We want a small indoor quadcopter for children of eight and up, with guards round the propellers, to sell with a remote. Plan on 100,000 a year. It has to fit a box space of 190 x 190 x 45 mm ready to fly and weigh under 60 g. I want five minutes of hovering on a charge, and with the battery half empty it should still pull at least 1.3 times its own weight, or it won't climb out of trouble. It'll drift into walls at about 0.5 m/s, and that shouldn't stop the blades. If something does block a rotor, the motors must cut within a quarter of a second. It'll also fall off tables, say 0.8 m onto a hard floor. Propellers get lost and broken, so a parent must be able to push on a new one without tools, and see which one goes where.

The remote and charger are a separate job. The remote works at 2.4 GHz and the craft should hear it at 20 m. The charger takes a bare single lithium cell on a keyed two-pole plug, 2.0 mm pitch, so the battery comes out for every charge. Toy rules say a child mustn't be able to open the battery space without a tool. One power button on top, a light at each corner, and a friendly face: eyes and a pretend camera in the nose.

We're a plastics moulder with a hand-assembly line: small presses, screwdrivers, soldering irons. Keep sliding cores in the moulds to places where nothing else will do, and don't ask the line to adjust or align anything.

## Design

**What hovering asks of each corner**

Flight time decides most of this, so I start there. My tally of the pieces comes to 57 g, and I size on that. Each rotor then carries 0.057 × 9.81 / 4 = 0.14 N. A 68 mm propeller sweeps 0.00363 m², which asks for 0.55 W in ideal air. A small moulded blade manages perhaps 44 % of that ideal, so I expect 1.26 W at the shaft: 1.21 mN·m at 10,000 rpm.

The simplest drive puts the propeller straight on a 7 x 16 mm coreless motor. At 0.5 mN·m/A that motor would draw 1.21 / 0.5 + 0.1 = 2.5 A. It takes 3.9 A blocked on 3.7 V, so its winding is 0.95 Ω and would heat at 2.5² × 0.95 = 5.9 W, too much for a can under 3 g. A 50 mm propeller suits the motor better, but needs 68/50 = 1.36 times the ideal power, while a gear stage loses only about 15 %. I take the gear: 8 teeth on 28, ratio 3.5. Hover current falls to 1.21 / (0.5 × 3.5 × 0.85) + 0.1 = 0.91 A, and the heat to 0.8 W.

At full throttle a rotor takes about 2 mN·m at 12,500 rpm. That is 1.45 A a motor, 5.8 A for four. A 340 mAh cell rated at 25 C gives 8.5 A, and the controller holds the supply under 7 A. In hover the motors are switched on and off, so less flows from the cell than in the windings: I reckon on about 3.25 A, or 12 W. Using 85 % of the charge, 0.289 Ah / 3.25 A is 5.3 minutes. A 300 mAh cell, 1 mm thinner, would save 1.5 g with its shallower bay, but give only 0.255 Ah / 3.1 A = 4.9 minutes.

**Two shafts, one wall**

The gears are module 0.3 on 5.4 mm centres. With so few pinion teeth I shift the profiles by +0.4 and −0.4. The contact ratio is 1.28 and falls to 1 when the centres open by about 0.14 mm, so the line can't be left to set them. If the shells split through the gear housings, the fit between two mouldings would eat that allowance. Separate pods would keep the centres, but add four joints where crashes load the arms. I mould body top, arms and pods as one ABS upper shell. Inside each pod a post holds both bushes, and the motor's head lies against a land on that same post. Two crush ribs, each standing 0.1 mm into the motor's outline, push the motor's foot against two guides.

The pinion is PA6 and the wheel acetal, both moulded. A blocked motor gives 3.9 × 0.5 = 1.95 mN·m, or 1.6 N at the pinion's 1.2 mm pitch radius. On the tip of a wheel tooth, 0.7 mm high, 0.38 mm thick at the root and 2 mm wide, that is 6 × 1.63 × 0.7 / (2 × 0.38²) = 24 MPa. Acetal yields at about 65 MPa, so it carries a stalled motor. A blade stopped dead at speed also throws the armature's momentum on the tooth. That peak isn't in this sum and has to be worked out before release; if it's too high, the wheel needs a wider face.

The rotor shaft is a headed pin of 420 stainless, 1.5 mm in the bushes and 1.0 mm in the propeller. Its head bears up against the lower bush and carries about 0.23 N at full thrust. A snagged blade matters more. I allow 10 N sideways, 7 mm above the gear: 70 N·mm on the 1.0 mm section, or 713 MPa. Annealed steel would bend, so the pin is hardened to 48 HRC.

Wires leave the motor tube through a port where the two mould halves meet, so no slide is needed there. The lamp collars point sideways, and they get the tool's only four slides.

**Keeping blades off walls**

Full rings would fit inside 190 mm with the rotors moved apart. But a ring of this rail weighs about 0.8 g more than a 96° arc. Four add 3.2 g, where arcs joined by straight rails add 1.2 g. The other 2 g would raise hover power by (59/57)^1.5 = 1.05, cut flight time to 5.1 minutes and leave only 1 g for the wires and the board's small parts. So each rotor gets an arc, a quarter turn plus 3° at each end, which puts rail in front of a flat wall on either side.

Between neighbouring arcs 71 mm would stay open, enough for a chair leg or a finger to reach the blades. A straight rail at blade height closes each of these four gaps; 4 × 71 mm at 4.2 mg/mm is the 1.2 g. Arcs, rails and struts are one PP moulding, since loose rails would need eight more joints. If its shrinkage strays by 0.2 %, a fork 57 mm from the middle lies 0.11 mm off, which the screw's play and the slender struts take up.

A flat wall first meets the 4 mm knobs that end the arcs. They reach in to 41 mm radius and the blade tip is at 34, which leaves 7 mm to give. A 57 g craft at 0.5 m/s carries 7 mJ. A springy rail must therefore reach 2 × 0.007 / 0.007 = 2 N before it touches the blade. I estimate a few newtons for these slender PP struts, which is enough for slow bumps and no more. After that the electronics must act: when current stands too far over what the throttle asks for 0.1 s, all four motors stop. A blocked motor has then taken 3.7 × 3.9 × 0.1 = 1.4 J.

At high throttle, too far is 1 A. But switched on half the time, a blocked motor draws only 3.9 × 0.5² = 0.98 A from the cell, some 0.7 A more than a running one, and would never trip that. So below 70 % on-time the trip level falls with the square of the on-time, to 2 × 0.5² = 0.5 A at half.

The propellers are PP and grip the shaft by friction; I expect 40 to 50 N to push one on. A tongue on the guard lies 0.3 mm under the shaft's head and backs it if the push slips the shaft in its gear. One pip on blade and arm marks clockwise, two anticlockwise.

**A battery that leaves at every charge**

The 8 x 20 x 32 mm cell lies in the lower shell between ribs, with a foam pad above it. A socket fixed to the board would make fingers work inside a bay 21 mm wide. Instead it hangs on two flexible leads, so the pair is joined outside and tucked in behind the cell. The ABS door hooks in at the front and closes with one captive M2 screw. Because that screw turns at every charge, it goes into a brass insert. The other fifteen screws, 1.4 x 5 mm, form their own threads in the plastic.

The 25 x 37.5 mm board hangs from the upper shell on three screws, with its solder side open below. Two rests on the lower shell back it before and behind the power switch, so a push on the button doesn't bend it. Motor leads have slack loops, so they're soldered with the board clear of the shell. The aerial is a wire of about 30 mm in the tail, a quarter wave at 2.4 GHz.

At this volume every plastic piece is injection moulded: ABS for shells, door, button and nose, PC for lamp lenses and eyes. The shells part at the arms' lower edge, and strips on the lower shell close the wire channels.

**How it goes together**

Bushes go in first, then lamps and their glued lenses while the pods are empty. Motors with pinions are pressed down from above. Shafts enter from below, and each gear is pressed on against the shaft's shoulder, which sets 0.3 mm of end float. Eyes, button and board follow. The nose piece is trapped as the shells close on eight screws. The guard, propellers, cell and door come last. Guard and propellers can be replaced. A motor can't come out until its pressed gear is off, so I treat it as a factory repair.

**Against the brief**

- Size: met, 170 x 170 x 40 mm over guards and button; the button can float up another 0.5 mm.
- Mass: 57 g by my tally, which leaves 3 g for the wires and the board's small parts; to be weighed.
- Five minutes: 5.3 by calculation, and still 5 if the craft comes out at 59.5 g. To be tested; an aged cell will fall short. Whether the five minutes must hold for an aged cell too is a question for you, still open; if so, the craft needs a larger cell and bay.
- 1.3 times its weight on a half-empty cell: I estimate 1.42, or 1.42 × 57/60 = 1.35 at 60 g. To be tested.
- Wall at 0.5 m/s: to be tested, also with a chair leg against the straight rails. What the blades do to a finger that comes over or under the rail has to be tested.
- Cut-off within 0.25 s: set to 0.1 s after the current rises. At full throttle the 7 A limit leaves little more than the 1 A that trips it. To be tested there, and with slow stalls. The lower trip level at lower throttle has to be tested down to idle, where a blocked motor shows least.
- 0.8 m drop and 20 m range: to be tested.
- Propeller change without tools: push force to be tested, and so is whether fingers can pull a broken one off. If the shaft slips in its gear with nothing under the guard, prying puts well over 100 N on the guard's one screw there, so the leaflet shows a finger supporting it.
- Battery space needs a tool: met by the screw.
- Charger's plug: met, the cell's own plug is keyed, with two poles at 2.0 mm.
- Button, corner lights and face: met.
- Line and tooling: no mechanical setting is made by hand, but each craft must stand level once while its accelerometer is zeroed. A level nest at the final test holds it, so that the line aligns nothing. The only sliding cores are at the lamps.

design.py (build123d, millimetres) builds the pieces and their assembly, and ends with product, the parts list, where each made piece names the folder of its shop programs. Its other words: bodies: what moves as one, the first standing still; joins: how the copies of a body hold; joints: a tree, each at 0 in the pose drawn; holds_by: the pair that keeps a setting, or hand, or load; stops: copies that meet at the end of a range; couples: gears, screws, belts and cables; followers: pushed along until they touch; cables: drawn only; order: each copy with the way it comes from, and how far; show: about six seconds of the product at work; yearly: how many are made in a year; spec: the ratings, loads, sizes and flows of such a product; turn: leaves its place by turning; lead: screwed in along its way; drives: what moves each axis; balances: it walks, flies, swims or balances; tolerances: datums, sizes and fits that matter, by piece. Part 1 of 2:

FILE: design.py
"""Toy quadcopter with four geared rotors and propeller guards. The nose points to -y."""

import functools
import math

from build123d import *


# ---- Layout
WIDTH, HEIGHT = 170, 40
ROTOR_PITCH = 80  # from rotor to rotor, both ways
ARM = ROTOR_PITCH / math.sqrt(2)
CORNERS = (45, 135, 225, 315)
ROTORS = ("rear left", "rear right", "front right", "front left")
TURNS = (1, -1, 1, -1)  # 1: anticlockwise from above
SPLIT = 16.5  # where the two shells meet
WALL = 1.0
DRAFT, SEAT_DRAFT, SHUT_OFF = 1.5, 1, 3

# ---- Body. Rows are (place along the axis, half width, z of the crown, fullness of the section)
NOSE = -36
TAIL = 34
NOSE_ROUND, TAIL_ROUND = 1.2, 2.0
HULL = [(NOSE, 11.6, 22.7, 0.9), (-29, 13.7, 26.3, 0.81), (-22, 15.0, 29.6, 0.77), (-13.5, 15.8, 32.8, 0.79), (-4, 16.1, 34.2, 0.82),
        (6, 16.0, 33.4, 0.82), (16, 15.1, 31.0, 0.81), (26, 13.3, 27.2, 0.82), (TAIL, 10.5, 23.4, 0.86)]
KEEL_LINE = [(7.0, 0.89), (7.3, 0.88), (8.0, 0.87), (8.6, 0.86), (8.6, 0.85), (8.6, 0.85), (8.6, 0.85), (9.2, 0.85), (11.0, 0.87)]
KEEL = [(y, half, *under) for (y, half, _, _), under in zip(HULL, KEEL_LINE)]
CANOPY_BASE = 26
CANOPY = [(-18, 8.6, 32.6, 0.78), (-12, 10.0, 36.6, 0.78), (-6, 11.2, 39.1, 0.79), (0, 12.0, 39.0, 0.82), (7, 12.0, 36.8, 0.83), (14, 10.6, 33.5, 0.82), (22, 7.0, 27.4, 0.8)]
SCREEN_FOOT, SCREEN_RAKE, SCREEN_BOW = (-13.4, 32.9), 30, 6.5  # windscreen: y and z of its foot, lean from upright, bow
EYE_X, EYE_Y, EYE_Z, EYE_D = 10, -23, 25.7, 3.0
PEG_D, PEG_L, PEG_AT = 1.2, 3.1, 0.4
RIDGE_BASE = 21
RIDGE = [(EYE_Y, 2.3, 27.6, 0.87), (-16, 2.6, 29.4, 0.86), (-9, 2.9, 31.7, 0.85), (-3, 2.9, 32.5, 0.84), (3, 1.6, 30.0, 0.8)]
ARM_ROWS = [(10, 6.6, 25.4, 0.8), (18, 5.6, 24.0, 0.8), (26, 4.8, 23.1, 0.81), (34, 4.3, 22.7, 0.82), (42, 3.9, 22.5, 0.83), (50, 3.6, 22.5, 0.83)]
ROOT_BLEND, POD_BLEND = 6, 0.8
ROOT_POCKETS = [(15.1, 23.3), (15.7, -23.9)]
BEZEL_Z, BEZEL_HALF, BEZEL_TOP, BEZEL_CHIN = 13.9, 8.6, 6.9, 5.3
BEZEL_PROUD, BEZEL_DEEP = 0.35, 2.85
EAR_HALF, EAR_SPAN = 9.8, (0.2, 4.2)
BUTTON_Y, BUTTON_R, BUTTON_TILT = -3.2, 4.1, 6
SLEEVE_FOOT, BUTTON_FLOAT, BUTTON_PLAY = 36, 0.5, 0.2
BUTTON_FLANGE = SLEEVE_FOOT - BUTTON_FLOAT

# ---- Pod, about the rotor axis, x outward along the arm
POD_TOP, CUP_FOOT, CUP_R = 25, 13, 7
TUBE_R, FOOT_R, ANKLE = 5.95, 5.1, (5.5, 7)
VENT_TOP, VENT_HALF, SOLE = 8.3, 1.8, 0.9
CENTRES = 5.4  # from the rotor axis in to the motor axis
LAMP_Z, COLLAR_R, COLLAR_END, LENS_END = 18.7, 3.3, 9, 12.2
LAMP_SEAT, COLLAR_BORE = 5.8, 5.25
POST_R, POST_TOP, RIB_TOP, GUARD_BOSS = 2.1, 22.3, 19.4, 17
SILL, LINTEL, PORT_HALF, PORT_AT = 17, 20.6, 1.3, 5.05  # the wires' port from tube to arm

# ---- Drive
MOTOR_D, MOTOR_L, MOTOR_SHAFT, MOTOR_STUB, MOTOR_FACE = 7, 16, 1.0, 5, 20.7
MODULE, PRESSURE_ANGLE, SHIFT, BACKLASH, TIP_ROOM = 0.3, 20, 0.4, 0.08, 0.08
GEAR_TEETH, GEAR_TIP, GEAR_FACE, GEAR_HUB = 28, 4.42, 2.0, 2.6
PINION_TEETH, PINION_TIP, PINION_FACE, PINION_COLLAR = 8, 1.6, 3.3, 0.9
JOURNAL_D, KNURL_D, SHAFT_D, SHAFT_L, HEAD_D, HEAD_H = 1.5, 1.2, 1.0, 20, 2.6, 0.6
BUSH_D, BUSH_L, BUSH_BORE, FLANGE_D, FLANGE_H = 2.0, 2.5, 1.55, 3.0, 0.3
CRUSH, BUSH_PRESS, GEAR_PRESS, PLUG_PRESS = 0.2, 0.02, 0.08, 0.03
HAND_PRESS, HAND_GRIP = 0.05, 2.4  # how tight and how long propeller and pinion grip: 40 to 50 N push them on
GLUE_GAP, END_FLOAT = 0.15, 0.3
SHAFT_Z = CUP_FOOT - FLANGE_H - END_FLOAT
GEAR_Z = POST_TOP + FLANGE_H
JOURNAL_L = GEAR_Z - SHAFT_Z
SHAFT_PROFILE = [(0, -HEAD_H), (HEAD_D / 2 - 0.2, -HEAD_H), (HEAD_D / 2, -HEAD_H + 0.2), (HEAD_D / 2, 0), (JOURNAL_D / 2, 0), (JOURNAL_D / 2, JOURNAL_L),
                 (KNURL_D / 2, JOURNAL_L), (KNURL_D / 2, JOURNAL_L + GEAR_HUB - 0.3), (SHAFT_D / 2, JOURNAL_L + GEAR_HUB),
                 (SHAFT_D / 2, SHAFT_L - 0.3), (SHAFT_D / 2 - 0.15, SHAFT_L), (0, SHAFT_L)]
PINION_Z = MOTOR_FACE + MOTOR_STUB - PINION_FACE - PINION_COLLAR
PROP_Z = GEAR_Z + GEAR_HUB

# ---- Propeller, from the foot of its hub. Stations are (radius, thickness, then y and z of leading edge, shoulder and trailing edge)
PROP_R, HUB_H, HUB_R, BAND_R, BAND = 34, 9.8, 1.85, 2.3, (5.8, 8.7)
RECESS_R, RECESS_H = 1.35, 1.3
BLADE = [(1.2, 1.1, (3.6, 8.5), (-1.6, 7.9), (-7.5, 2.6)), (12, 1.0, (3.5, 8.4), (-1.4, 8.1), (-6.1, 3.45)),
         (24, 0.85, (3.2, 8.3), (-0.8, 8.15), (-4.7, 4.4)), (35, 0.75, (2.9, 8.2), (-0.3, 8.1), (-3.35, 5.25))]
BLADE_PLAN = [(0.5, 1.5), (3, 4.2), (PROP_R - 0.1, 3.3), (PROP_R - 0.1, -3.8), (8, -7.6), (0.5, -0.9)]  # trims root and tip
PIP_R, PIP_PITCH, BLADE_PIP = 0.55, 1.6, (5.5, 1.0, 8.3)
ARM_PIP = 36  # the same pips under each arm

# ---- Guard, about the rotor axis
RAIL_R, RAIL_Z, RAIL_W, RAIL_H, RAIL_ARC, KNOB_R = 43, 30.8, 2.0, 2.5, 96, 2.0
STRUT_W, STRUT_H, STRUT_DRAFT, FORK_Z = 2.0, 3.0, 0.7, 9.5
STRUT_PLAN = [(2.5, 3.4), (25.2, 17.4), (39.7, 11.6)]
STRUT_RISE = [(0, FORK_Z + 0.2), (8, FORK_Z + 0.2), (30.8, 16.9), (40.6, 25.4)]  # radius and z of the underside
FORK = [(-1.2, 5.9), (1.6, 5.9), (7.0, 3.0)]
TAB_ANGLE, TAB_FOOT = 17.3, 24.8
GUARD_SCREW, GUARD_SEAT, BACKSTOP = 4.1, CUP_FOOT - 1.2, SHAFT_Z - HEAD_H - 0.3

# ---- Inside
SCREW_D, SCREW_L, PILOT, CLEARANCE, HEAD_ROOM, BOSS_D = 1.4, 5, 1.1, 1.6, 3.1, 3.0
SCREW_SEAT, BOSS_FOOT, ARM_SCREW = 16.3, 17.3, 28.5
COVER_TOP, COVER_T, TUBE_FOOT = 17, 1.3, 15
SHELL_SCREWS = [(ARM_SCREW * math.cos(math.radians(c)), ARM_SCREW * math.sin(math.radians(c))) for c in CORNERS] + [(-4.6, -30), (4.6, -30), (-6.4, 29.4), (6.4, 29.4)]
BOARD_Z, BOARD_T, BOARD_HALF, BOARD_SPAN, BOARD_CLIPS = 22, 0.8, 12.5, (-13.5, 24), (2, 6)
BOARD_SCREWS = [(-10, 1.6), (10, 2.4), (-6.6, 20.2)]  # the third takes a pull on the socket's leads
BOARD_RESTS, UNDER_PARTS = (BUTTON_Y - 3.1, BUTTON_Y + 5.6), BOARD_Z - 1.7  # before and behind the switch
PAD_X, PAD_PITCH, PAD_ROWS = 11, 2, (8.6, -4.6)  # wire holes: first of the rear and of the front row
AERIAL_PAD, LOOP_X = (7.4, 17.9), 5.5
BELLY, BELLY_HALF, BELLY_SPAN = 5.3, 12.4, (-25.1, 26.6)
BAY_HALF, BAY_SPAN, DOOR_LAP = 10.7, (-20.6, 24.8), 0.5
DOOR_SCREW, DOOR_EAR, DOOR_COLLAR = 27.2, 2.6, 1.7
CAPTIVE_D, CAPTIVE_L, CAPTIVE_THREAD, CAPTIVE_WAIST, INSERT_D, INSERT_L = 2, 8, 3, 1.4, 3, 3
INSERT_TOP = BELLY + CAPTIVE_L
KEEL_WALL, DOOR_T, BAY_WALL = 1.2, 1.2, 1.4
BAY_FLOOR, BAY_ROOF = BELLY + DOOR_T, SPLIT - KEEL_WALL
TONGUE_X, TONGUE_W, DOOR_RIB_X, DOOR_RIB = 5, 5, 8.6, (1.2, 2.2)
CELL_T, CELL_W, CELL_L, CELL_Y = 8, 20, 32, -1.8
SOCKET_AT, SOCKET_SIZE, PLUG_IN, PLUG_GRIP = (5.8, 20.4), (4.2, 6.2, 7), 4.5, 3.6  # socket and plug lie across the bay, behind the cell
SOCKET_Z = BAY_FLOOR + SOCKET_SIZE[0] / 2
POLE_X, POLE_PITCH, POLE_HOLE, WINDOW_X, WINDOW = -2.6, 2, 1.0, 4.3, (12, 7.4)
POLES = [(POLE_X, SOCKET_AT[1] + side * POLE_PITCH / 2) for side in (1, -1)]  # the board's holes for the socket's leads: plus, minus
LEAD_BOW, CELL_LEAD_X = (9.7, 17.3), -8.7  # x and z to which the socket's leads bow, and where the cell's leave it
SWITCH_W, SWITCH_BODY, SWITCH_H, SWITCH_KNOB, SWITCH_TRAVEL = 6, 3.5, 4.3, 3.5, 0.25
LED_PITCH, LED_LEAD = 2.54, 2
PAD_SIZE, PAD_CORNER = (10, 14, BAY_ROOF - BAY_FLOOR - CELL_T + 0.4), 2
MOTOR_WIRE, LAMP_WIRE, SUPPLY_WIRE = 0.55, 0.35, 1.2  # the cell's and the socket's leads are thin-walled AWG 24
SWITCH_Z = BOARD_Z + BOARD_T

ON_FLOOR = (Align.CENTER, Align.CENTER, Align.MIN)


# ---- Shapes that several pieces use

def lean(degrees):
    return math.tan(math.radians(degrees))


def at_pod(corner):
    return Rot(0, 0, corner) * Pos(ARM, 0, 0)


def turned(profile, at=Location()):
    """A body of revolution about Z, from (radius, z) points."""
    with BuildPart() as body:
        with BuildSketch(Plane.XZ):
            Polygon(*profile, align=None)
        revolve(axis=Axis.Z)
    return at * body.solid()


def pin(radius, z0, z1, at=Location(), draft=SEAT_DRAFT):
    """A drafted pin or boss that has its radius at z0 and narrows toward z1; a negative draft widens it."""
    return turned([(0, z0), (radius, z0), (radius - lean(draft) * abs(z1 - z0), z1), (0, z1)], at)


def wedge(rows, at=Location()):
    """A drafted rib or block through rectangles (z, x from, x to, half width in y)."""
    with BuildPart() as body:
        for z, x0, x1, half in rows:
            with BuildSketch(Plane.XY.offset(z)):
                with Locations(((x0 + x1) / 2, 0)):
                    Rectangle(abs(x1 - x0), 2 * half)
        loft(ruled=True)
    return at * body.solid()


def tub(half, span, z0, z1, corner, draft):
    """A block with round corners, 2 x half wide and span long at z0, that narrows toward z1."""
    with BuildPart() as body:
        with BuildSketch(Plane.XY.offset(z0)):
            with Locations((0, sum(span) / 2)):
                RectangleRounded(2 * half, span[1] - span[0], corner)
        extrude(amount=z1 - z0, taper=draft)
    return body.solid()


def pips(way, x, y, top, root):
    """A row along X that tells a rotor's hand: two pips for anticlockwise (way 1), one for clockwise."""
    return [pin(PIP_R, root, top, Pos(x + k * PIP_PITCH, y, 0), 10) for k in range(2 if way > 0 else 1)]


def arch(half, high, full):
    """A section that stands on the X axis, with draft on both flanks. full: 0.76 is an ellipse, 0.95 nearly square."""
    run = 1.3 * (full - 0.5)
    flank = [(half, 0), (half - lean(DRAFT) * run * abs(high), run * high), (full * half, full * high), (run * half, high)]
    poles = [*flank, (0, high), *[(-x, y) for x, y in flank[::-1]]]
    with BuildSketch() as section:
        with BuildLine():
            BSpline(poles, [0, 0, 0, *range(7), 6, 6, 6], 3)
            Line(poles[-1], poles[0])
        make_face()
    return section.face()


def sculpt(rows, base, wall=0.0, rounds=(0, 0)):
    """A smooth body along Y that rises or hangs from z = base, with drafted ends. With a wall: the room inside it."""
    way = math.copysign(1, rows[0][2] - base)
    foot = base - way * 0.4
    sections = []
    for k, (y, half, crown, full) in enumerate(rows):
        before, after = rows[max(k - 1, 0)], rows[min(k + 1, len(rows) - 1)]
        side, roof = (wall * math.hypot(1, (after[i] - before[i]) / (after[0] - before[0])) for i in (1, 2))
        end = (k == 0) - (k == len(rows) - 1)
        place = Pos(0, y + end * wall, foot) * Rot(90 - way * end * SHUT_OFF, 0, 0)
        sections.append(place * arch(half - side, crown - way * roof - foot, full))
    with BuildPart() as body:
        loft(sections)
        for pick, radius in zip((0, -1), rounds):
            if radius:
                fillet(body.faces().sort_by(Axis.Y)[pick].edges().sort_by(SortBy.LENGTH)[-1], radius)
        split(bisect_by=Plane.XY.offset(base), keep=Keep.TOP if way > 0 else Keep.BOTTOM)
    return body.solid()


# ---- Nose

AT_BEZEL = Pos(0, NOSE - BEZEL_PROUD, BEZEL_Z) * Rot(90, 0, 0)


def bezel_outline(grow=0.0):
    half, waist = BEZEL_HALF + grow, SPLIT - BEZEL_Z
    brow, chin = (half - 0.1, BEZEL_TOP - 1.7 + grow), (half - 0.6, -BEZEL_CHIN + 0.3 - grow)
    with BuildSketch() as outline:
        with BuildLine():
            for side in (1, -1):
                Polyline(*[(side * x, y) for x, y in (brow, (half, waist), chin)])
            ThreePointArc(brow, (0, BEZEL_TOP + grow), (-brow[0], brow[1]))
            ThreePointArc(chin, (0, -BEZEL_CHIN - grow), (-chin[0], chin[1]))
        make_face()
        fillet(outline.vertices().group_by(Axis.Y)[0], 3.4 + grow)
        fillet(outline.vertices().group_by(Axis.Y)[-1], 1.2 + grow)
    return outline.face()


def make_nose_bezel():
    """The dummy camera, face up. Its ears sit in slots of both shells."""
    with BuildPart() as bezel:
        extrude(bezel_outline(), amount=BEZEL_DEEP, dir=(0, 0, -1))
        chamfer(bezel.faces().sort_by(Axis.Z)[-1].edges(), 0.3)
        with Locations((0, sum(EAR_SPAN) / 2, -BEZEL_DEEP)):
            Box(2 * EAR_HALF, EAR_SPAN[1] - EAR_SPAN[0], WALL, align=ON_FLOOR)
        extrude(Pos(0, 0, -1.2) * bezel_outline(-WALL), amount=BEZEL_DEEP, dir=(0, 0, -1), mode=Mode.SUBTRACT)
        with BuildSketch():
            add(bezel_outline(0.2))
            add(Pos(0, -1.8) * bezel_outline(0.7), mode=Mode.SUBTRACT)
        extrude(amount=-0.2, mode=Mode.SUBTRACT)  # brow
        add(turned([(4.0, -0.1), (5.1, -0.1), (4.8, 0.5), (4.2, 0.5)]))  # lens ring
        add(turned([(3.3, 0.1), (3.5, -0.3), (3.9, -0.3), (4.1, 0.6), (3.3, 0.6)]), mode=Mode.SUBTRACT)
        add(turned([(0, -0.3), (1.0, -0.3), (1.3, 0.1), (0, 0.1)]), mode=Mode.SUBTRACT)
        with Locations((0, 0, -0.45)):
            Sphere(0.7)  # pupil
    return bezel.part


def nose_window(way):
    """The bezel's notch in the upper (1) or lower (-1) shell."""
    with BuildPart() as window:
        extrude(AT_BEZEL * bezel_outline(0.15), amount=BEZEL_DEEP + 0.1, dir=(0, 1, 0))
        face = NOSE - BEZEL_PROUD + 0.1
        add(wedge([(SPLIT, face, 0, 20), (SPLIT + way * 10, face + 10 * lean(SHUT_OFF), 0, 20)], Rot(0, 0, 90)), mode=Mode.INTERSECT)
    return window.solid()


def ear_stops(way):
    """Ribs behind the bezel's ears."""
    y = NOSE - BEZEL_PROUD + BEZEL_DEEP + 0.15 + WALL / 2
    return [wedge([(SPLIT - way, side * 8.9, side * 14, WALL / 2), (SPLIT + way * 9, side * 8.75, side * 14, WALL / 2 + 0.12)], Pos(0, y, 0)) for side in (1, -1)]


def at_eye(side):
    return Pos(side * EYE_X, EYE_Y, EYE_Z)


def eye_scoop():
    """The scoop in front of a ridge, open upward, with the hole for the eye's peg."""
    r = EYE_D / 2 + 0.1
    with BuildPart() as scoop:
        with BuildSketch(Plane.XZ.rotated((-SHUT_OFF, 0, 0)).offset(-0.4)):
            with BuildLine():
                Polyline((r, 0), (r + 0.3, 6), (-r - 0.3, 6), (-r, 0))
                ThreePointArc((-r, 0), (0, -r), (r, 0))
            make_face()
        extrude(amount=8, dir=(0, -1, 0))
        add(pin((PEG_D + GLUE_GAP) / 2, 0, -PEG_L, Pos(0, -PEG_AT, 0), 0))
    return scoop.solid()


def make_eye_lens():
    """A bead with a flat back, on a peg."""
    with BuildPart() as lens:
        with Locations((0, -PEG_AT, 0)):
            Sphere(EYE_D / 2)
        split(bisect_by=Plane.XZ.offset(-0.28))
        add(turned([(0, 0), (PEG_D / 2, 0), (PEG_D / 2, 0.3 - PEG_L), (PEG_D / 2 - 0.15, -PEG_L), (0, -PEG_L)], Pos(0, -PEG_AT, 0)))
    return lens.part


# ---- Pod

AT_MOTOR = Pos(-CENTRES, 0, 0)
AT_LAMP = Pos(0, 0, LAMP_Z) * Rot(0, 90, 0)


@functools.cache
def pod_skin():
    above, below = lean(SEAT_DRAFT) * (POD_TOP - SPLIT), lean(DRAFT) * (SPLIT - CUP_FOOT)
    with BuildPart() as pod:
        add(turned([(0, CUP_FOOT), (CUP_R - below, CUP_FOOT), (CUP_R, SPLIT), (CUP_R - above, POD_TOP), (0, POD_TOP)], Rot(0, 0, 180)))
        fillet(pod.edges().group_by(Axis.Z)[0], 0.6)
        add(turned([(0, 0), (FOOT_R, 0), ANKLE, (TUBE_R, SPLIT), (TUBE_R - above, POD_TOP), (0, POD_TOP)], AT_MOTOR))
        fillet(pod.edges().group_by(Axis.Z)[0], 0.3)
        fillet(pod.faces().sort_by(Axis.Z)[-1].edges(), 0.3)
        add(turned([(0, 5), (COLLAR_R + 0.35, 5), (COLLAR_R, COLLAR_END), (0, COLLAR_END)], AT_LAMP))
    return pod.solid()


@functools.cache
def tube_bore():
    """The inside of the motor tube, from the sole up, with a flat toward the arm and one toward the post."""
    with BuildPart() as bore:
        add(turned([(0, SOLE), (4.15, SOLE), (4.55, VENT_TOP), (4.85, POD_TOP), (0, POD_TOP)]))
        add(wedge([(SOLE, -3.7, 2.9, 6), (VENT_TOP, -4.2, 3.27, 6), (CUP_FOOT, -4.3, MOTOR_D / 2, 6), (SILL, -4.38, 3.55, 6), (POD_TOP, -4.5, 3.65, 6)]), mode=Mode.INTERSECT)
    return AT_MOTOR * bore.solid()


def port_face(z):
    """x of the face on which the steel in the arm meets the steel in the tube."""
    return -CENTRES - PORT_AT - lean(SHUT_OFF) * (z - SILL)


def motor_rib(grip, relief=0.0):
    """A rib on +X with a narrow crest at the radius grip, a lead-in, and a ledge for the motor. With a relief it bears only at the motor's foot."""
    ledge = MOTOR_FACE - MOTOR_L
    with BuildPart() as rib:
        add(wedge([(SOLE, 2.8, 5.8, 0.7), (RIB_TOP, 3.0, 5.7, 0.45)]))
        add(wedge([(SOLE, -1.4, 1.4, 1.4), (RIB_TOP, -1.2, 1.2, 1.2)], Pos(5, 0, 0) * Rot(0, 0, 45)), mode=Mode.INTERSECT)
        with BuildSketch(Plane.XZ):
            Polygon((0, ledge), (grip, ledge), (grip, ledge + 2.8), (grip + relief, RIB_TOP - 0.8), (grip + 0.4, RIB_TOP + 0.1), (0, RIB_TOP + 0.1), align=None)
        extrude(amount=2, both=True, mode=Mode.SUBTRACT)
    return rib.solid()


def rotor_post():
    """The bearings' post, braced to the cup on three sides. The motor lies against its land, which sets the gears' centres."""
    land = MOTOR_D / 2 - CENTRES
    with BuildPart() as post:
        add(pin(POST_R, POST_TOP, CUP_FOOT, draft=-SEAT_DRAFT))
        add(wedge([(CUP_FOOT, land - 0.1, land + WALL + 0.2, CUP_R), (RIB_TOP, land + 0.05, land + WALL + 0.1, CUP_R)]))
        add(wedge([(CUP_FOOT, 0, GUARD_SCREW, WALL / 2 + 0.1), (GUARD_BOSS, 0, GUARD_SCREW, WALL / 2)]))
        add(tube_bore(), mode=Mode.SUBTRACT)
        add(wedge([(CUP_FOOT, land, 0, 0.8), (POST_TOP, land, 0, 0.65)]))
    return post.solid()


@functools.cache
def pod_hollow():
    """All that is open from above in a pod: gear cup, motor seat and the upper bush's seat."""
    floor = CUP_FOOT + WALL
    guide, crush = motor_rib(MOTOR_D / 2, 0.12), motor_rib((MOTOR_D - CRUSH) / 2)  # two crush ribs push the motor's foot against two guides, and its head against the post
    with BuildPart() as hollow:
        add(pin(CUP_R - WALL, POD_TOP, floor, Rot(0, 0, 180)))
        add(tube_bore())
        add(rotor_post(), mode=Mode.SUBTRACT)
        add(wedge([(SILL, port_face(SILL), -CENTRES, PORT_HALF), (LINTEL, port_face(LINTEL), -CENTRES, PORT_HALF + 0.05), (POD_TOP, port_face(LINTEL) - 0.05, -CENTRES, PORT_HALF + 0.1)]))
        split(bisect_by=Plane.XY.offset(SOLE + WALL))
        add([AT_MOTOR * Rot(0, 0, side * angle) * rib for angle, rib in ((45, guide), (135, crush)) for side in (1, -1)], mode=Mode.SUBTRACT)
        add(pin(BOSS_D / 2, GUARD_BOSS, CUP_FOOT, Pos(GUARD_SCREW, 0, 0), -DRAFT), mode=Mode.SUBTRACT)
        add(wedge([(CUP_FOOT, LAMP_SEAT - WALL - 0.1, CUP_R, 2.9), (LAMP_Z + 3.2, LAMP_SEAT - WALL + 0.05, CUP_R, 2.7)]), mode=Mode.SUBTRACT)  # pad behind the lamp
        add(bush_seat(Pos(0, 0, POST_TOP)))
    return hollow.solid()


def bush_seat(at):
    r = (BUSH_D - BUSH_PRESS) / 2
    return turned([(0, -BUSH_L - 0.2), (r, -BUSH_L - 0.2), (r, -0.3), (r + 0.1, 0), (0, 0)], at)


@functools.cache
def pod_vents():
    """All that is open from below in a pod: the foot's windows, the shaft's way, the guard's pilot hole and the wires' port."""
    with BuildPart() as vents:
        for angle, top in ((0, CUP_FOOT), (90, VENT_TOP), (180, VENT_TOP), (270, VENT_TOP)):
            window = wedge([(0, 1, 6.6, VENT_HALF + 0.35), (top, 1, 6.6, VENT_HALF)])
            corners = window.edges().filter_by(Axis.X).group_by(Axis.Z)[-1]
            add(AT_MOTOR * Rot(0, 0, angle) * (window.fillet(0.6, corners) if angle else window))
        add(tube_bore(), mode=Mode.SUBTRACT)
        add(pin(4.05, 0, SOLE, AT_MOTOR, SHUT_OFF))
        add(bush_seat(Pos(0, 0, CUP_FOOT) * Rot(180, 0, 0)))
        add(pin((BUSH_D - BUSH_PRESS) / 2, CUP_FOOT + BUSH_L + 0.2, POST_TOP - BUSH_L - 0.2, draft=0.7))  # clear of the shaft between the bushes
        add(pin(PILOT / 2, CUP_FOOT, GUARD_BOSS, Pos(GUARD_SCREW, 0, 0)))
        add(wedge([(VENT_TOP - 1, -13, port_face(SILL) + 0.13, 3.6), (SPLIT, -13, port_face(SILL), 3.6)]))  # a flat under the arm lets the port be moulded
        add(wedge([(SPLIT, -13, port_face(SILL), PORT_HALF + 0.1), (SILL, -13, port_face(SILL), PORT_HALF + 0.09), (LINTEL, -13, port_face(LINTEL), PORT_HALF)]))
    return vents.part


def lamp_pin():
    """The collar's bore and the hole for the lamp's leads."""
    r, back = COLLAR_BORE / 2, LAMP_SEAT - WALL - 0.1
    return turned([(0, back), (1.6, back), (1.65, LAMP_SEAT), (2.0, LAMP_SEAT), (2.05, LAMP_SEAT + 0.9), (r, LAMP_SEAT + 0.9), (r, COLLAR_END - 0.2), (r + 0.15, COLLAR_END), (0, COLLAR_END)], AT_LAMP)


def make_lamp_lens():
    """A clear cap whose spigot is glued into the collar and holds the lamp's flange."""
    r, back, front = (COLLAR_BORE - GLUE_GAP) / 2, LAMP_SEAT + 1.2 - COLLAR_END, LENS_END - COLLAR_END
    with BuildPart() as lens:
        with BuildSketch(Plane.XZ):
            Polygon((1.58, back), (r - 0.2, back), (r, back + 0.3), (r, 0), (COLLAR_R + 0.1, 0), (COLLAR_R, front - 0.4), (COLLAR_R - 0.4, front), (2.0, front), (1.7, front - 0.2),
                    (1.4, front - 0.2), (0.7, front), (0, front), (0, front - WALL), (0.8, front - WALL - 0.15), (1.55, front - 2), align=None)
        revolve(axis=Axis.Z)
        with PolarLocations(COLLAR_R - 0.3, 8):
            add(wedge([(front - 0.6, -0.3, 1, 0.15), (front + 0.1, -0.7, 1, 0.45)]), mode=Mode.SUBTRACT)  # facets
    return lens.part


# ---- Upper shell

def canopy(wall=0.0):
    with BuildPart() as body:
        add(sculpt(CANOPY, CANOPY_BASE - 2 * wall, wall))
        with BuildSketch(Plane(Pos(0, *SCREEN_FOOT) * Rot(-SCREEN_RAKE, 0, 0))):
            with BuildLine():
                bow = Bezier((-20, 2 * SCREEN_BOW + wall), (0, -2 * SCREEN_BOW + wall), (20, 2 * SCREEN_BOW + wall))
                Polyline(bow @ 1, (20, 60), (-20, 60), bow @ 0)
            make_face()
        extrude(amount=40, both=True, mode=Mode.INTERSECT)
    return body.solid()


@functools.cache
def upper_skin():
    """Body, arms and pods as one solid."""
    arm = sculpt(ARM_ROWS, SPLIT)
    with BuildPart() as limb:
        add(Rot(0, 0, -90) * arm)
        add(at_pod(0) * pod_skin())
        fillet([e for e in limb.edges(Select.NEW) if e.center().Z > SPLIT + 1], POD_BLEND)
    with BuildPart() as skin:
        add(sculpt(HULL, SPLIT, rounds=(NOSE_ROUND, TAIL_ROUND)))
        add([Rot(0, 0, corner) * limb.solid() for corner in CORNERS])
        fillet([e for e in skin.edges() if e.center().Z > SPLIT + 5 and 12 < abs(e.center().X) < 16 and 12 < abs(e.center().Y) < 16], ROOT_BLEND)
        add([Pos(side * EYE_X, 0, 0) * sculpt(RIDGE, RIDGE_BASE) for side in (1, -1)])
        add(canopy())
    return skin.solid()


@functools.cache
def upper_room():
    """The room under the upper shell, with its bosses and ribs left standing."""
    with BuildPart() as channel:
        add(Rot(0, 0, -90) * sculpt(ARM_ROWS, SPLIT, WALL))
        add(pin(TUBE_R + 0.05, SPLIT, POD_TOP, at_pod(0) * AT_MOTOR, -DRAFT), mode=Mode.SUBTRACT)
    with BuildPart() as room:
        add(sculpt(HULL, SPLIT, WALL))
        add([Rot(0, 0, corner) * channel.solid() for corner in CORNERS])
        add(canopy(WALL))
        for side in (1, -1):
            add(wedge([(EYE_Z - PEG_L, side * (EYE_X - 2.5), side * 16, 3.6), (HEIGHT, side * (EYE_X - 2.9), side * 16, 4.0)], Pos(0, EYE_Y - 2.7, 0)), mode=Mode.SUBTRACT)  # pads under the eyes
        add(ear_stops(1), mode=Mode.SUBTRACT)
        add(pin(BUTTON_R + BUTTON_PLAY + WALL, SLEEVE_FOOT, HEIGHT, Pos(0, BUTTON_Y, 0), -DRAFT), mode=Mode.SUBTRACT)  # the button's sleeve
        add(wedge([(BUTTON_FLANGE - 1.6, BUTTON_R + BUTTON_PLAY, BUTTON_R + 1.4, 1.5), (HEIGHT, BUTTON_R + BUTTON_PLAY, BUTTON_R + 1.6, 1.65)], Pos(0, BUTTON_Y, 0) * Rot(0, 0, 90)), mode=Mode.SUBTRACT)  # and its key
        for places, foot, cored_to in ((SHELL_SCREWS[:4], BOSS_FOOT, 21.9), (SHELL_SCREWS[4:6], BOSS_FOOT, 24.4), (SHELL_SCREWS[6:], BOSS_FOOT, 23.8), (BOARD_SCREWS[:2], SWITCH_Z, 30), (BOARD_SCREWS[2:], SWITCH_Z, 27.4)):
            add([pin(BOSS_D / 2, foot, HEIGHT, Pos(x, y, 0), -DRAFT) for x, y in places], mode=Mode.SUBTRACT)
            add([pin(PILOT / 2, foot, cored_to, Pos(x, y, 0)) for x, y in places])
        add(nose_window(1))
    return room.solid()


def root_pockets():
    """Pockets from below that keep the blends between arms and body from sinking."""
    return [pin(1.1, SPLIT, 19.6, Pos(side * x, y, 0), 4) for x, y in ROOT_POCKETS for side in (1, -1)]


def button_hole():
    return pin(BUTTON_R + BUTTON_PLAY, SLEEVE_FOOT, HEIGHT, Pos(0, BUTTON_Y, 0), -SEAT_DRAFT)


def make_upper_shell():
    with BuildPart() as shell:
        add(upper_skin())
        add(upper_room(), mode=Mode.SUBTRACT)
        add([button_hole(), *root_pockets(), *[at_eye(side) * eye_scoop() for side in (1, -1)]], mode=Mode.SUBTRACT)
        for hollow in (pod_hollow(), pod_vents(), lamp_pin()):
            add([at_pod(corner) * hollow for corner in CORNERS], mode=Mode.SUBTRACT)
    return shell.part


def make_power_button():
    """From the foot of its stem, which rests on the switch. Its flange floats under the sleeve, so that no stack of tolerances holds the switch down."""
    top, flange = HEIGHT - SWITCH_Z - SWITCH_H, BUTTON_FLANGE - SWITCH_Z - SWITCH_H
    face = Plane(Pos(0, 0.3 - BUTTON_R, top) * Rot(-BUTTON_TILT, 0, 0) * Pos(0, BUTTON_R - 0.3, 0))
    with BuildPart() as button:
        add(pin(BUTTON_R, flange, top + 1, draft=SEAT_DRAFT))
        split(bisect_by=face, keep=Keep.BOTTOM)
        fillet(button.faces().sort_by(Axis.Z)[-1].edges(), 0.3)
        add(pin(BUTTON_R + WALL, flange, flange - WALL, draft=DRAFT))
        with Locations((0, BUTTON_R + 1, flange - WALL)):
            Box(2 * BUTTON_R, 2, WALL, align=ON_FLOOR, mode=Mode.SUBTRACT)  # flat for the key
        add(pin(BUTTON_R - WALL, flange - WALL, top - 1.8, draft=DRAFT), mode=Mode.SUBTRACT)
        with PolarLocations(0, 2, 0, 180):
            add(wedge([(0, -1.5, 1.5, 0.45), (top - 1.5, -1.9, 1.9, 0.6)]))  # cross-ribbed stem
        with BuildSketch(face):  # the power sign: a broken ring and a bar
            Circle(2.5)
            Circle(1.8, mode=Mode.SUBTRACT)
            with Locations((0, 2.1)):
                Rectangle(2.2, 2, mode=Mode.SUBTRACT)
                SlotOverall(2.4, 0.7, rotation=90)
        extrude(amount=-0.2, mode=Mode.SUBTRACT)
    return button.part


# ---- Lower shell and battery door

def arm_covers():
    """Flat strips that close the arms' channels from below, with the pips of each arm's propeller."""
    edge = [(s, half - WALL - 0.17) for s, half, _, _ in ARM_ROWS[:-1]]
    end = ARM - CENTRES - TUBE_R - 0.25
    edge += [(end, edge[-1][1] - 0.15), (end, PORT_HALF - 0.1), (ARM + port_face(SILL) - 0.2, PORT_HALF - 0.1)]
    with BuildPart() as covers:
        with BuildSketch(Plane.XY.offset(COVER_TOP)):
            with PolarLocations(0, 4, CORNERS[0]):
                Polygon(*[(s, -b) for s, b in edge], *edge[::-1], align=None)
            Polygon(*[(half - WALL / 2, y) for y, half, _, _ in HULL], *[(WALL / 2 - half, y) for y, half, _, _ in HULL[::-1]], align=None, mode=Mode.SUBTRACT)
        extrude(amount=-COVER_T)
        for corner, way in zip(CORNERS, TURNS):
            add([Rot(0, 0, corner) * pip for pip in pips(way, ARM_PIP, 0, COVER_TOP - COVER_T - 0.3, COVER_TOP - 0.5)])
    return covers.part


def screw_tube(x, y, foot):
    return pin(HEAD_ROOM / 2 + WALL, BOSS_FOOT, foot, Pos(x, y, 0), -SEAT_DRAFT)


def rib(x, half, y0, y1, tip, root):
    """A drafted rib that has its sizes at z = tip."""
    grow = lean(SEAT_DRAFT) * abs(root - tip)
    return wedge([(tip, y0, y1, half), (root, y0 - grow, y1 + grow, half + grow)], Pos(x, 0, 0) * Rot(0, 0, 90))


def board_rests():
    """A cross rib from wall to wall and a spine on the bay's roof. Two rests on them back the board at the switch, so that a push on the button doesn't bend it."""
    (front, rear), root, half = BOARD_RESTS, SPLIT - 1, WALL / 2
    with BuildPart() as rests:
        add(rib(0, BAY_HALF + 0.6, rear - half, rear + half, UNDER_PARTS, root))
        add(rib(0, half, BOARD_SPAN[0], rear, UNDER_PARTS - 0.2, root))
        add([rib(0, 1.6, y - half - 0.1, y + half + 0.1, BOARD_Z, root) for y in (front, rear)])
    return rests.solid()


def insert_boss():
    return pin(INSERT_D, SPLIT, BAY_FLOOR, Pos(0, DOOR_SCREW, 0), -SEAT_DRAFT)


@functools.cache
def lower_skin():
    with BuildPart() as skin:
        add(sculpt(KEEL, SPLIT, rounds=(NOSE_ROUND, TAIL_ROUND)))
        add(tub(BELLY_HALF + 0.2, (BELLY_SPAN[0] - 0.2, BELLY_SPAN[1] + 0.2), SPLIT - 1, BELLY, 2.2, DRAFT))
        add(pin(DOOR_EAR + WALL + 0.2, SPLIT - 1, BELLY, Pos(0, DOOR_SCREW, 0), DRAFT))  # round the door's ear
        add(board_rests())
        add(arm_covers())
        add([screw_tube(x, y, TUBE_FOOT) for x, y in SHELL_SCREWS])
    return skin.solid()


@functools.cache
def lower_room():
    front = BAY_SPAN[0] - 1.2
    with BuildPart() as room:
        add(sculpt(KEEL, SPLIT, KEEL_WALL))
        add([wedge([(BAY_FLOOR, BELLY_SPAN[0] + BAY_WALL, front + 1, TONGUE_W / 2 + 0.2), (SPLIT, BELLY_SPAN[0] + BAY_WALL - 0.2, front + 1, TONGUE_W / 2 + 0.5)], Pos(side * TONGUE_X, 0, 0) * Rot(0, 0, 90)) for side in (1, -1)])
        add([wedge([(BAY_FLOOR, BELLY_SPAN[0] + BAY_WALL, front + 1, 1.0), (SPLIT, BELLY_SPAN[0] + BAY_WALL - 0.2, front + 1, 1.2)], Pos(x, 0, 0) * Rot(0, 0, 90)) for x in (-2 * TONGUE_X, 0, 2 * TONGUE_X)])  # pockets beside the tongues keep the belly's front from sinking
        add(tub(BAY_HALF + BAY_WALL, (front, BAY_SPAN[1] + BAY_WALL), BAY_FLOOR, SPLIT, 2, SHUT_OFF), mode=Mode.SUBTRACT)
        add([screw_tube(x, y, BELLY) for x, y in SHELL_SCREWS[4:]], mode=Mode.SUBTRACT)
        add(ear_stops(-1), mode=Mode.SUBTRACT)
        add(insert_boss(), mode=Mode.SUBTRACT)
        r, seat = INSERT_D / 2, INSERT_TOP - INSERT_L  # the insert is melted in from inside, so the screw draws it against its floor
        add(turned([(0, seat), (r, seat), (r, INSERT_TOP), (r + 0.15, INSERT_TOP + 0.3), (r + 0.2, SPLIT), (0, SPLIT)], Pos(0, DOOR_SCREW, 0)))
        add(nose_window(-1))
    return room.part


def door_outline(grow=0.0):
    with BuildSketch() as outline:
        with Locations((0, sum(BAY_SPAN) / 2)):
            RectangleRounded(2 * (BAY_HALF + DOOR_LAP + grow), BAY_SPAN[1] - BAY_SPAN[0] + 2 * (DOOR_LAP + grow), 1.3 + grow)
        with Locations((0, DOOR_SCREW - DOOR_EAR)):
            SlotCenterToCenter(2 * DOOR_EAR, 2 * (DOOR_EAR + grow), rotation=90)  # ear for the screw
    return outline.face()


@functools.cache
def lower_pockets():
    """All that is open from below: the bay with its ribs, the door's seat, and the screw holes."""
    x, y = WINDOW_X, SOCKET_AT[1]
    front = BAY_SPAN[0] - 1.2
    with BuildPart() as pockets:
        add(tub(BAY_HALF, BAY_SPAN, BAY_FLOOR, BAY_ROOF, 0.8, DRAFT))
        add(insert_boss(), mode=Mode.SUBTRACT)
        head, tail = CELL_Y - CELL_L / 2 - 0.3, CELL_Y + CELL_L / 2 + 0.3
        add(rib(0, BAY_HALF + 1, head - KEEL_WALL, head, BAY_FLOOR + 3, SPLIT), mode=Mode.SUBTRACT)  # cross ribs stop the cell
        add(rib(4, BAY_HALF - 3, tail, tail + KEEL_WALL, BAY_FLOOR + 3, SPLIT), mode=Mode.SUBTRACT)  # its leads pass beside the rear one
        extrude(Pos(0, 0, BELLY) * door_outline(), amount=DOOR_T, dir=(0, 0, 1))
        for side in (1, -1):
            rows = [(z, front + lean(SHUT_OFF) * (z - BAY_FLOOR), front + 2.5, TONGUE_W / 2 + 0.2) for z in (BELLY, BAY_FLOOR + 1.6)]
            add(wedge(rows, Pos(side * TONGUE_X, 0, 0) * Rot(0, 0, 90)))  # notches for the door's tongues
        add(Pos(x, 0, 0) * tub(WINDOW[0] / 2, (y - WINDOW[1] / 2, y + WINDOW[1] / 2), BAY_ROOF, SPLIT, 1, SHUT_OFF))  # the socket passes here as the shells close, and its leads stay in it
        add(pin(CAPTIVE_D / 2 + 0.25, BAY_FLOOR, INSERT_TOP - INSERT_L, Pos(0, DOOR_SCREW, 0)))  # the undone screw's thread lies free in this hole
        for sx, sy in SHELL_SCREWS:
            add(pin(HEAD_ROOM / 2, SCREW_SEAT, BELLY - 1, Pos(sx, sy, 0), -SEAT_DRAFT))
            add(pin(CLEARANCE / 2, SCREW_SEAT, BOSS_FOOT, Pos(sx, sy, 0), 0))
    return pockets.part


def make_lower_shell():
    with BuildPart() as shell:
        add(lower_skin())
        add(lower_room(), mode=Mode.SUBTRACT)
        add(lower_pockets(), mode=Mode.SUBTRACT)
    return shell.part


def make_battery_door():
    """Two tongues hook into the belly in front; a screw keeps it shut against a child's fingers. The screw is driven through the narrow hole once, and then hangs in it by its waist."""
    edge = BAY_SPAN[0] - DOOR_LAP + 0.15
    with BuildPart() as door:
        extrude(door_outline(-0.15), amount=DOOR_T, dir=(0, 0, 1))
        with BuildSketch(Plane.YZ.offset(-TONGUE_X), Plane.YZ.offset(TONGUE_X)):
            Polygon((edge, 0.5), (edge + 1.3, 0.5), (edge + 1.2, 2 * DOOR_T), (edge - 2.2, 2 * DOOR_T), (edge - 2.2, DOOR_T + 0.3), (edge - 1.7, DOOR_T), (edge, DOOR_T), align=None)
        extrude(amount=TONGUE_W / 2, both=True)
        with BuildSketch():
            with Locations(*[(side * DOOR_RIB_X, sum(BAY_SPAN) / 2) for side in (1, -1)]):
                SlotOverall(BAY_SPAN[1] - BAY_SPAN[0], DOOR_RIB[0], rotation=90)  # ribs carry the cell in a hard landing
        extrude(amount=-DOOR_RIB[1], taper=DRAFT)
        with BuildSketch():
            with Locations((0, CELL_Y)):
                with GridLocations(4.5, 10, 3, 3):
                    SlotOverall(7, 1.4, rotation=90)  # vents
            with Locations((0, DOOR_SCREW)):
                Circle(DOOR_COLLAR / 2)
        extrude(amount=DOOR_T, mode=Mode.SUBTRACT)
    return door.part


def make_flight_board():
    with BuildPart() as board:
        with BuildSketch() as outline:
            with Locations((0, sum(BOARD_SPAN) / 2)):
                Rectangle(2 * BOARD_HALF, BOARD_SPAN[1] - BOARD_SPAN[0])
            for end, clip in zip((0, -1), BOARD_CLIPS):
                chamfer(outline.vertices().group_by(Axis.Y)[end], clip)
            with Locations(*POLES):
                Circle(POLE_HOLE / 2, mode=Mode.SUBTRACT)
            with Locations(*BOARD_SCREWS):
                Circle(CLEARANCE / 2, mode=Mode.SUBTRACT)
        extrude(amount=BOARD_T)
    return board.part


# ---- Drive

def gear_outline(teeth, shift, tip, root, thinning=0.0):
    """Involute teeth, the first on +X; under the base circle their flanks are radial."""
    angle = math.radians(PRESSURE_ANGLE)
    pitch = MODULE * teeth / 2
    base = pitch * math.cos(angle)
    thick = MODULE * (math.pi / 2 + 2 * shift * math.tan(angle)) - thinning

    def flank(radius, side, tooth):
        roll = math.acos(min(base / radius, 1))
        turn = 2 * math.pi * tooth / teeth + side * (thick / (2 * pitch) + math.tan(angle) - angle - math.tan(roll) + roll)
        return radius * math.cos(turn), radius * math.sin(turn)

    with BuildSketch() as outline:
        with BuildLine():
            for tooth in range(teeth):
                for side in (-1, 1):
                    Line(flank(root, side, tooth), flank(base, side, tooth))
                    Spline(*[flank(base + (tip - base) * (k / 4) ** 2, side, tooth) for k in range(5)])
                Line(flank(tip, -1, tooth), flank(tip, 1, tooth))
                Line(flank(root, 1, tooth), flank(root, -1, tooth + 1))
        make_face()
    return outline.face()


def hand_bore(d, reach, deep):
    """A bore from z = 0 up for a plain shaft of d whose full diameter ends at reach. It guides the shaft, and grips only its last HAND_GRIP."""
    guide, grip = d / 2 + 0.01, (d - HAND_PRESS) / 2
    return turned([(0, 0), (guide + 0.12, 0), (guide, 0.3), (guide, reach - HAND_GRIP - 0.2), (grip, reach - HAND_GRIP), (grip, deep), (0, deep)])


def make_rotor_gear():
    """It is pressed over the shaft's knurl, down to the shoulder, which sets the end float."""
    with BuildPart() as gear:
        extrude(Pos(0, 0, 0.2) * gear_outline(GEAR_TEETH, -SHIFT, GEAR_TIP, CENTRES - PINION_TIP - TIP_ROOM, BACKLASH), amount=GEAR_FACE, dir=(0, 0, 1))
        add(turned([(1.4, 0), (2.8, 0), (2.7, 1.1), (1.5, 1.1)]), mode=Mode.SUBTRACT)  # cored from below
        Cylinder(FLANGE_D / 2, GEAR_HUB, align=ON_FLOOR)
        Cylinder((KNURL_D - GEAR_PRESS) / 2, GEAR_HUB, align=ON_FLOOR, mode=Mode.SUBTRACT)
    return gear.part


def make_pinion():
    """A flat anvil pushes it on until it meets the end of the motor's shaft."""
    high = PINION_COLLAR + PINION_FACE
    with BuildPart() as pinion:
        extrude(gear_outline(PINION_TEETH, SHIFT, PINION_TIP, CENTRES - GEAR_TIP - TIP_ROOM), amount=high, dir=(0, 0, 1))
        Cylinder(PINION_TIP + 0.1, PINION_COLLAR, align=ON_FLOOR)
        add(hand_bore(MOTOR_SHAFT, high - 0.1, high), mode=Mode.SUBTRACT)
    return pinion.part


def make_rotor_shaft():
    """A headed pin in three steps: journal, knurled seat for the gear, plain tip for the propeller. The knurl passes the bushes freely; the head carries the thrust."""
    with BuildPart() as shaft:
        with BuildSketch(Plane.XZ):
            Polygon(*SHAFT_PROFILE, align=None)
        revolve(axis=Axis.Z)
    return shaft.part


def blade_plane(k):
    """The plane of a blade's station; the root's leans, for draft."""
    tilt = lean(SHUT_OFF) * (k == 0)
    return Plane((BLADE[k][0] + tilt * BAND[1], 0, 0), x_dir=(0, 1, 0), z_dir=(1, 0, tilt))


def propeller(way):
    """Two cambered blades along X that lift when they turn anticlockwise, with the pips of the hand way."""
    with BuildPart() as blade:
        for k, (_, thick, lead, shoulder, trail) in enumerate(BLADE):
            with BuildSketch(blade_plane(k)):
                with BuildLine():
                    back = Bezier(lead, shoulder, trail)
                    under = [Vector(p) + (back % t).rotate(Axis.Z, 90) * thick * f for p, t, f in ((lead, 0, 0.7), (shoulder, 0.5, 1.6), (trail, 1, 0.6))]
                    under[0] -= Vector(0.25, 0)
                    Bezier(*under)
                    Line(lead, under[0])
                    Line(trail, under[2])
                make_face()
        loft()
        with BuildSketch() as plan:
            Polygon(*BLADE_PLAN[::-1], align=None)
            fillet(plan.vertices().group_by(Axis.X)[-1], 1.5)
        extrude(amount=HUB_H, mode=Mode.INTERSECT)
        add(pips(way, *BLADE_PIP, BLADE_PIP[2] - 0.8))
    with BuildPart() as prop:
        add(turned([(0, 0), (HUB_R, 0), (HUB_R + 0.1, BAND[0] - 1.6), (BAND_R, BAND[0]), (BAND_R, BAND[1]), (2.05, BAND[1] + 0.2), (2.05, HUB_H - 0.2), (1.85, HUB_H),
                    (RECESS_R, HUB_H), (RECESS_R - 0.1, HUB_H - RECESS_H), (0, HUB_H - RECESS_H)], Rot(0, 0, 90)))
        with PolarLocations(0, 2):
            add(blade.part)
        tip = SHAFT_Z + SHAFT_L - PROP_Z
        add(hand_bore(SHAFT_D, tip - 0.3, tip + 0.3), mode=Mode.SUBTRACT)
    return prop.part


def make_propeller_ccw():
    return propeller(1)


def make_propeller_cw():
    with BuildPart() as prop:
        add(mirror(propeller(-1), about=Plane.XZ, mode=Mode.PRIVATE))
    return prop.part


# ---- Guard

def strut_line(up, beyond):
    """The struts' rise, as a line in radius and z that is lifted by up and runs on by beyond."""
    points = [Vector(r, z + up) for r, z in STRUT_RISE]
    points[-1] += (points[-1] - points[-2]).normalized() * beyond
    with BuildLine() as line:
        FilletPolyline(*points, radius=8)
    return line.line, points[0], points[-1]


def strut():
    (low, low_0, low_1), (high, high_0, high_1) = strut_line(0, 2), strut_line(STRUT_H, 2)
    with BuildPart() as bar:
        with BuildSketch(Plane.XY.offset(FORK_Z)):
            with BuildLine():
                FilletPolyline(*STRUT_PLAN, radius=12)
                offset(amount=STRUT_W / 2)
            make_face()
        extrude(amount=RAIL_Z - FORK_Z, taper=STRUT_DRAFT)
        with BuildSketch(Plane.XZ):
            with BuildLine():
                add([low, high])
                Line(low_0, high_0)
                Line(low_1, high_1)
            make_face()
        revolve(axis=Axis.Z, revolution_arc=90, mode=Mode.INTERSECT)
    return bar.solid()

def guard_corner():
    tab_r, tab_z = STRUT_RISE[-1]
    with BuildPart() as side:
        with BuildSketch(Plane.XZ.rotated((0, 0, TAB_ANGLE - 10))):
            Polygon((tab_r + 0.05, TAB_FOOT), (tab_r + 1.1, TAB_FOOT), (tab_r + 1.6, tab_z), (RAIL_R + 0.5, RAIL_Z + 0.3), (RAIL_R, RAIL_Z + 0.3), (RAIL_R - RAIL_W / 2 - 0.2, RAIL_Z), (tab_r, tab_z), align=None)
        revolve(axis=Axis.Z, revolution_arc=20)
        with BuildSketch(Plane.YZ.rotated((0, 0, TAB_ANGLE))):
            with BuildLine():
                FilletPolyline((-5.2, RAIL_Z + 0.4), (-3.1, RAIL_Z - 0.6), (-2.1, tab_z + 0.8), (0.6, TAB_FOOT - 0.4), (2.0, TAB_FOOT - 0.4), (2.6, RAIL_Z - 0.6), (4.7, RAIL_Z + 0.4), radius=1)
                Line((-5.2, RAIL_Z + 0.4), (4.7, RAIL_Z + 0.4))
            make_face()
        extrude(amount=RAIL_R + 2, mode=Mode.INTERSECT)  # tab
        add(strut())
        mirror(about=Plane.XZ)
    with BuildPart() as knob:
        add(pin(KNOB_R, RAIL_Z, RAIL_Z + 3.2, draft=DRAFT))
        fillet(knob.edges().group_by(Axis.Z)[-1], KNOB_R - 0.2)
    with BuildPart() as guard:
        with BuildSketch(Plane.XZ.rotated((0, 0, -RAIL_ARC / 2))) as rail:
            with Locations((RAIL_R, RAIL_Z)):
                Trapezoid(RAIL_W, RAIL_H, 90 - DRAFT, align=(Align.CENTER, Align.MIN))
            fillet(rail.vertices().group_by(Axis.Y)[-1], 0.7)
        revolve(axis=Axis.Z, revolution_arc=RAIL_ARC)
        with PolarLocations(RAIL_R, 2, -RAIL_ARC / 2, RAIL_ARC, endpoint=True):
            add(knob.part)
        add(side.part)
        with BuildSketch(Plane.XY.offset(FORK_Z)):  # the fork lies under the cup and round the tube
            Polygon(*[(x, -y) for x, y in FORK], *FORK[::-1], align=None)
            with Locations((-CENTRES, 0)):
                Circle(TUBE_R - 0.15, mode=Mode.SUBTRACT)
        extrude(amount=CUP_FOOT - FORK_Z, taper=DRAFT)
        add(wedge([(FORK_Z, -HEAD_D / 2, 1, VENT_HALF - 0.15), (BACKSTOP, 0.05 - HEAD_D / 2, 1, VENT_HALF - 0.2)]))  # a tongue keys into the foot's window and backs the shaft's head
        add(pin(FLANGE_D / 2 + 0.35, BACKSTOP, CUP_FOOT, draft=-DRAFT), mode=Mode.SUBTRACT)
        add(guard_screw_hole(), mode=Mode.SUBTRACT)
    return guard.part


def guard_screw_hole():
    seat, foot = GUARD_SEAT, FORK_Z
    return turned([(0, foot), (HEAD_ROOM / 2, foot), (HEAD_ROOM / 2 - 0.05, seat), (CLEARANCE / 2, seat), (CLEARANCE / 2, CUP_FOOT), (0, CUP_FOOT)], Pos(GUARD_SCREW, 0, 0))


def make_guard():
    """Four corners in one frame about the craft's axis. Straight rails from knob to knob close the sides at blade height."""
    past = math.radians(RAIL_ARC / 2 - 45)
    quarter = guard_corner()
    with BuildPart() as side:
        with BuildSketch(Plane.XZ) as rail:
            with Locations((ROTOR_PITCH / 2 + RAIL_R * math.cos(past), RAIL_Z)):
                Trapezoid(RAIL_W, RAIL_H, 90 - DRAFT, align=(Align.CENTER, Align.MIN))
            fillet(rail.vertices().group_by(Axis.Y)[-1], 0.7)
        extrude(amount=ROTOR_PITCH / 2 - RAIL_R * math.sin(past), both=True)
    with BuildPart() as frame:
        add([at_pod(corner) * quarter for corner in CORNERS])
        add([Rot(0, 0, corner - CORNERS[0]) * side.solid() for corner in CORNERS])
    return frame.part


# ---- Bought parts

def make_motor_can():
    with BuildPart() as can:
        Cylinder(MOTOR_D / 2, MOTOR_L, align=(Align.CENTER, Align.CENTER, Align.MAX))
        fillet(can.edges().group_by(Axis.Z)[-1], 0.4)
        Cylinder(1.25, 0.5, align=ON_FLOOR)  # front bearing
        with Locations((0, 0, -MOTOR_L)):
            Cylinder(MOTOR_D / 2 - 0.5, 0.8, mode=Mode.SUBTRACT)  # the brush cap lies inside the rim
        with Locations((0, 0, 0.5)):
            Hole(MOTOR_SHAFT / 2 + 0.03, MOTOR_L - 1.5)
    return can.part


def make_motor_shaft():
    with BuildPart() as shaft:
        with Locations((0, 0, 3 - MOTOR_L)):
            Cylinder(MOTOR_SHAFT / 2, MOTOR_STUB + MOTOR_L - 3, align=ON_FLOOR)
        chamfer(shaft.edges().group_by(Axis.Z)[-1], 0.1)
    return shaft.part


def make_bush():
    """Its flange stands on z = 0."""
    r, bore = BUSH_D / 2, BUSH_BORE / 2
    with BuildPart() as bush:
        with BuildSketch(Plane.XZ):
            Polygon((bore, -BUSH_L), (r - 0.1, -BUSH_L), (r, 0.3 - BUSH_L), (r, 0), (FLANGE_D / 2, 0), (FLANGE_D / 2, FLANGE_H), (bore + 0.1, FLANGE_H), (bore, 0), align=None)
        revolve(axis=Axis.Z)
    return bush.part


def make_led():
    with BuildPart() as led:
        Cylinder(1.5, 5.1, align=ON_FLOOR)
        fillet(led.edges().group_by(Axis.Z)[-1], 1.4)
        Cylinder(1.9, 1, align=ON_FLOOR)
        with GridLocations(1, LED_PITCH, 1, 2):
            Box(0.45, 0.45, LED_LEAD, align=(Align.CENTER, Align.CENTER, Align.MAX))
    return led.part


def make_screw():
    with BuildPart() as screw:
        with BuildSketch(Plane.XZ):
            Polygon((0, -SCREW_L), (0.15, -SCREW_L), (SCREW_D / 2, 1.12 - SCREW_L), (SCREW_D / 2, 0), (1.35, 0), (1.35, 0.67), (0.95, 1.16), (0, 1.16), align=None)
        revolve(axis=Axis.Z)
        with BuildSketch(Plane.XY.offset(1.16)):
            Rectangle(1.4, 0.3)
            Rectangle(0.3, 1.4)
        extrude(amount=-0.6, mode=Mode.SUBTRACT)
    return screw.part


def make_captive_screw():
    r, waist, run_out = CAPTIVE_D / 2, CAPTIVE_WAIST / 2, CAPTIVE_THREAD - CAPTIVE_L
    with BuildPart() as screw:
        with BuildSketch(Plane.XZ):
            Polygon((0, -CAPTIVE_L), (r - 0.25, -CAPTIVE_L), (r, 0.25 - CAPTIVE_L), (r, run_out), (waist, run_out), (waist, 0), (2, 0), (2, 0.7), (1.2, 1.6), (0, 1.6), align=None)
        revolve(axis=Axis.Z)
        with BuildSketch(Plane.XY.offset(1.6)):
            Rectangle(2, 0.45)
            Rectangle(0.45, 2)
        extrude(amount=-0.9, mode=Mode.SUBTRACT)
    return screw.part


def make_insert():
    with BuildPart() as insert:
        Cylinder(INSERT_D / 2, INSERT_L, align=(Align.CENTER, Align.CENTER, Align.MAX))
        Hole(CAPTIVE_D / 2)
    return insert.part


def make_cell():
    """An 802030 pouch with its protection board under tape at +Y."""
    with BuildPart() as cell:
        with Locations((0, -2.25, 0)):
            Box(CELL_W, CELL_L - 4.5, CELL_T, align=ON_FLOOR)
        fillet(cell.edges().filter_by(Axis.Y), 1.8)
        with Locations((0, CELL_L / 2 - 2.25, CELL_T / 2)):
            Box(CELL_W - 1.5, 4.5, 3.6)
    return cell.part


def make_cell_pad():
    with BuildPart() as pad:
        with BuildSketch():
            RectangleRounded(*PAD_SIZE[:2], PAD_CORNER)
        extrude(amount=PAD_SIZE[2])
    return pad.part


AT_SOCKET = Pos(*SOCKET_AT, SOCKET_Z) * Rot(0, -90, 0)


def plug_nose(play):
    with BuildSketch() as nose:
        Rectangle(2.6 + play, 4.8 + play)
        with Locations((1.4, 0)):
            Rectangle(0.5 + play, 1 + play)  # key
    return nose.sketch


def make_battery_socket():
    """Two poles at 2.0 mm pitch, mouth up; its leads leave at z = 0."""
    with BuildPart() as socket:
        Box(*SOCKET_SIZE, align=ON_FLOOR)
        extrude(Pos(0, 0, SOCKET_SIZE[2]) * plug_nose(0), amount=PLUG_IN, dir=(0, 0, -1), mode=Mode.SUBTRACT)
    return socket.part


def make_battery_plug():
    with BuildPart() as plug:
        extrude(plug_nose(PLUG_PRESS), amount=PLUG_IN, dir=(0, 0, -1))
        Box(3.6, 5.8, PLUG_GRIP, align=ON_FLOOR)
    return plug.part


def make_switch_body():
    with BuildPart() as body:
        Box(SWITCH_W, SWITCH_W, SWITCH_BODY, align=ON_FLOOR)
        with GridLocations(7.5, 4.5, 2, 2):
            Box(1.5, 0.7, 0.3, align=ON_FLOOR)  # terminals
        with Locations((0, 0, SWITCH_BODY)):
            Hole(SWITCH_KNOB / 2 + 0.1, 0.8 + SWITCH_TRAVEL)
    return body.part


def make_switch_plunger():
    with BuildPart() as plunger:
        with Locations((0, 0, SWITCH_BODY - 0.8)):
            Cylinder(SWITCH_KNOB / 2, SWITCH_H - SWITCH_BODY + 0.8, align=ON_FLOOR)
        chamfer(plunger.edges().group_by(Axis.Z)[-1], 0.15)
    return plunger.part
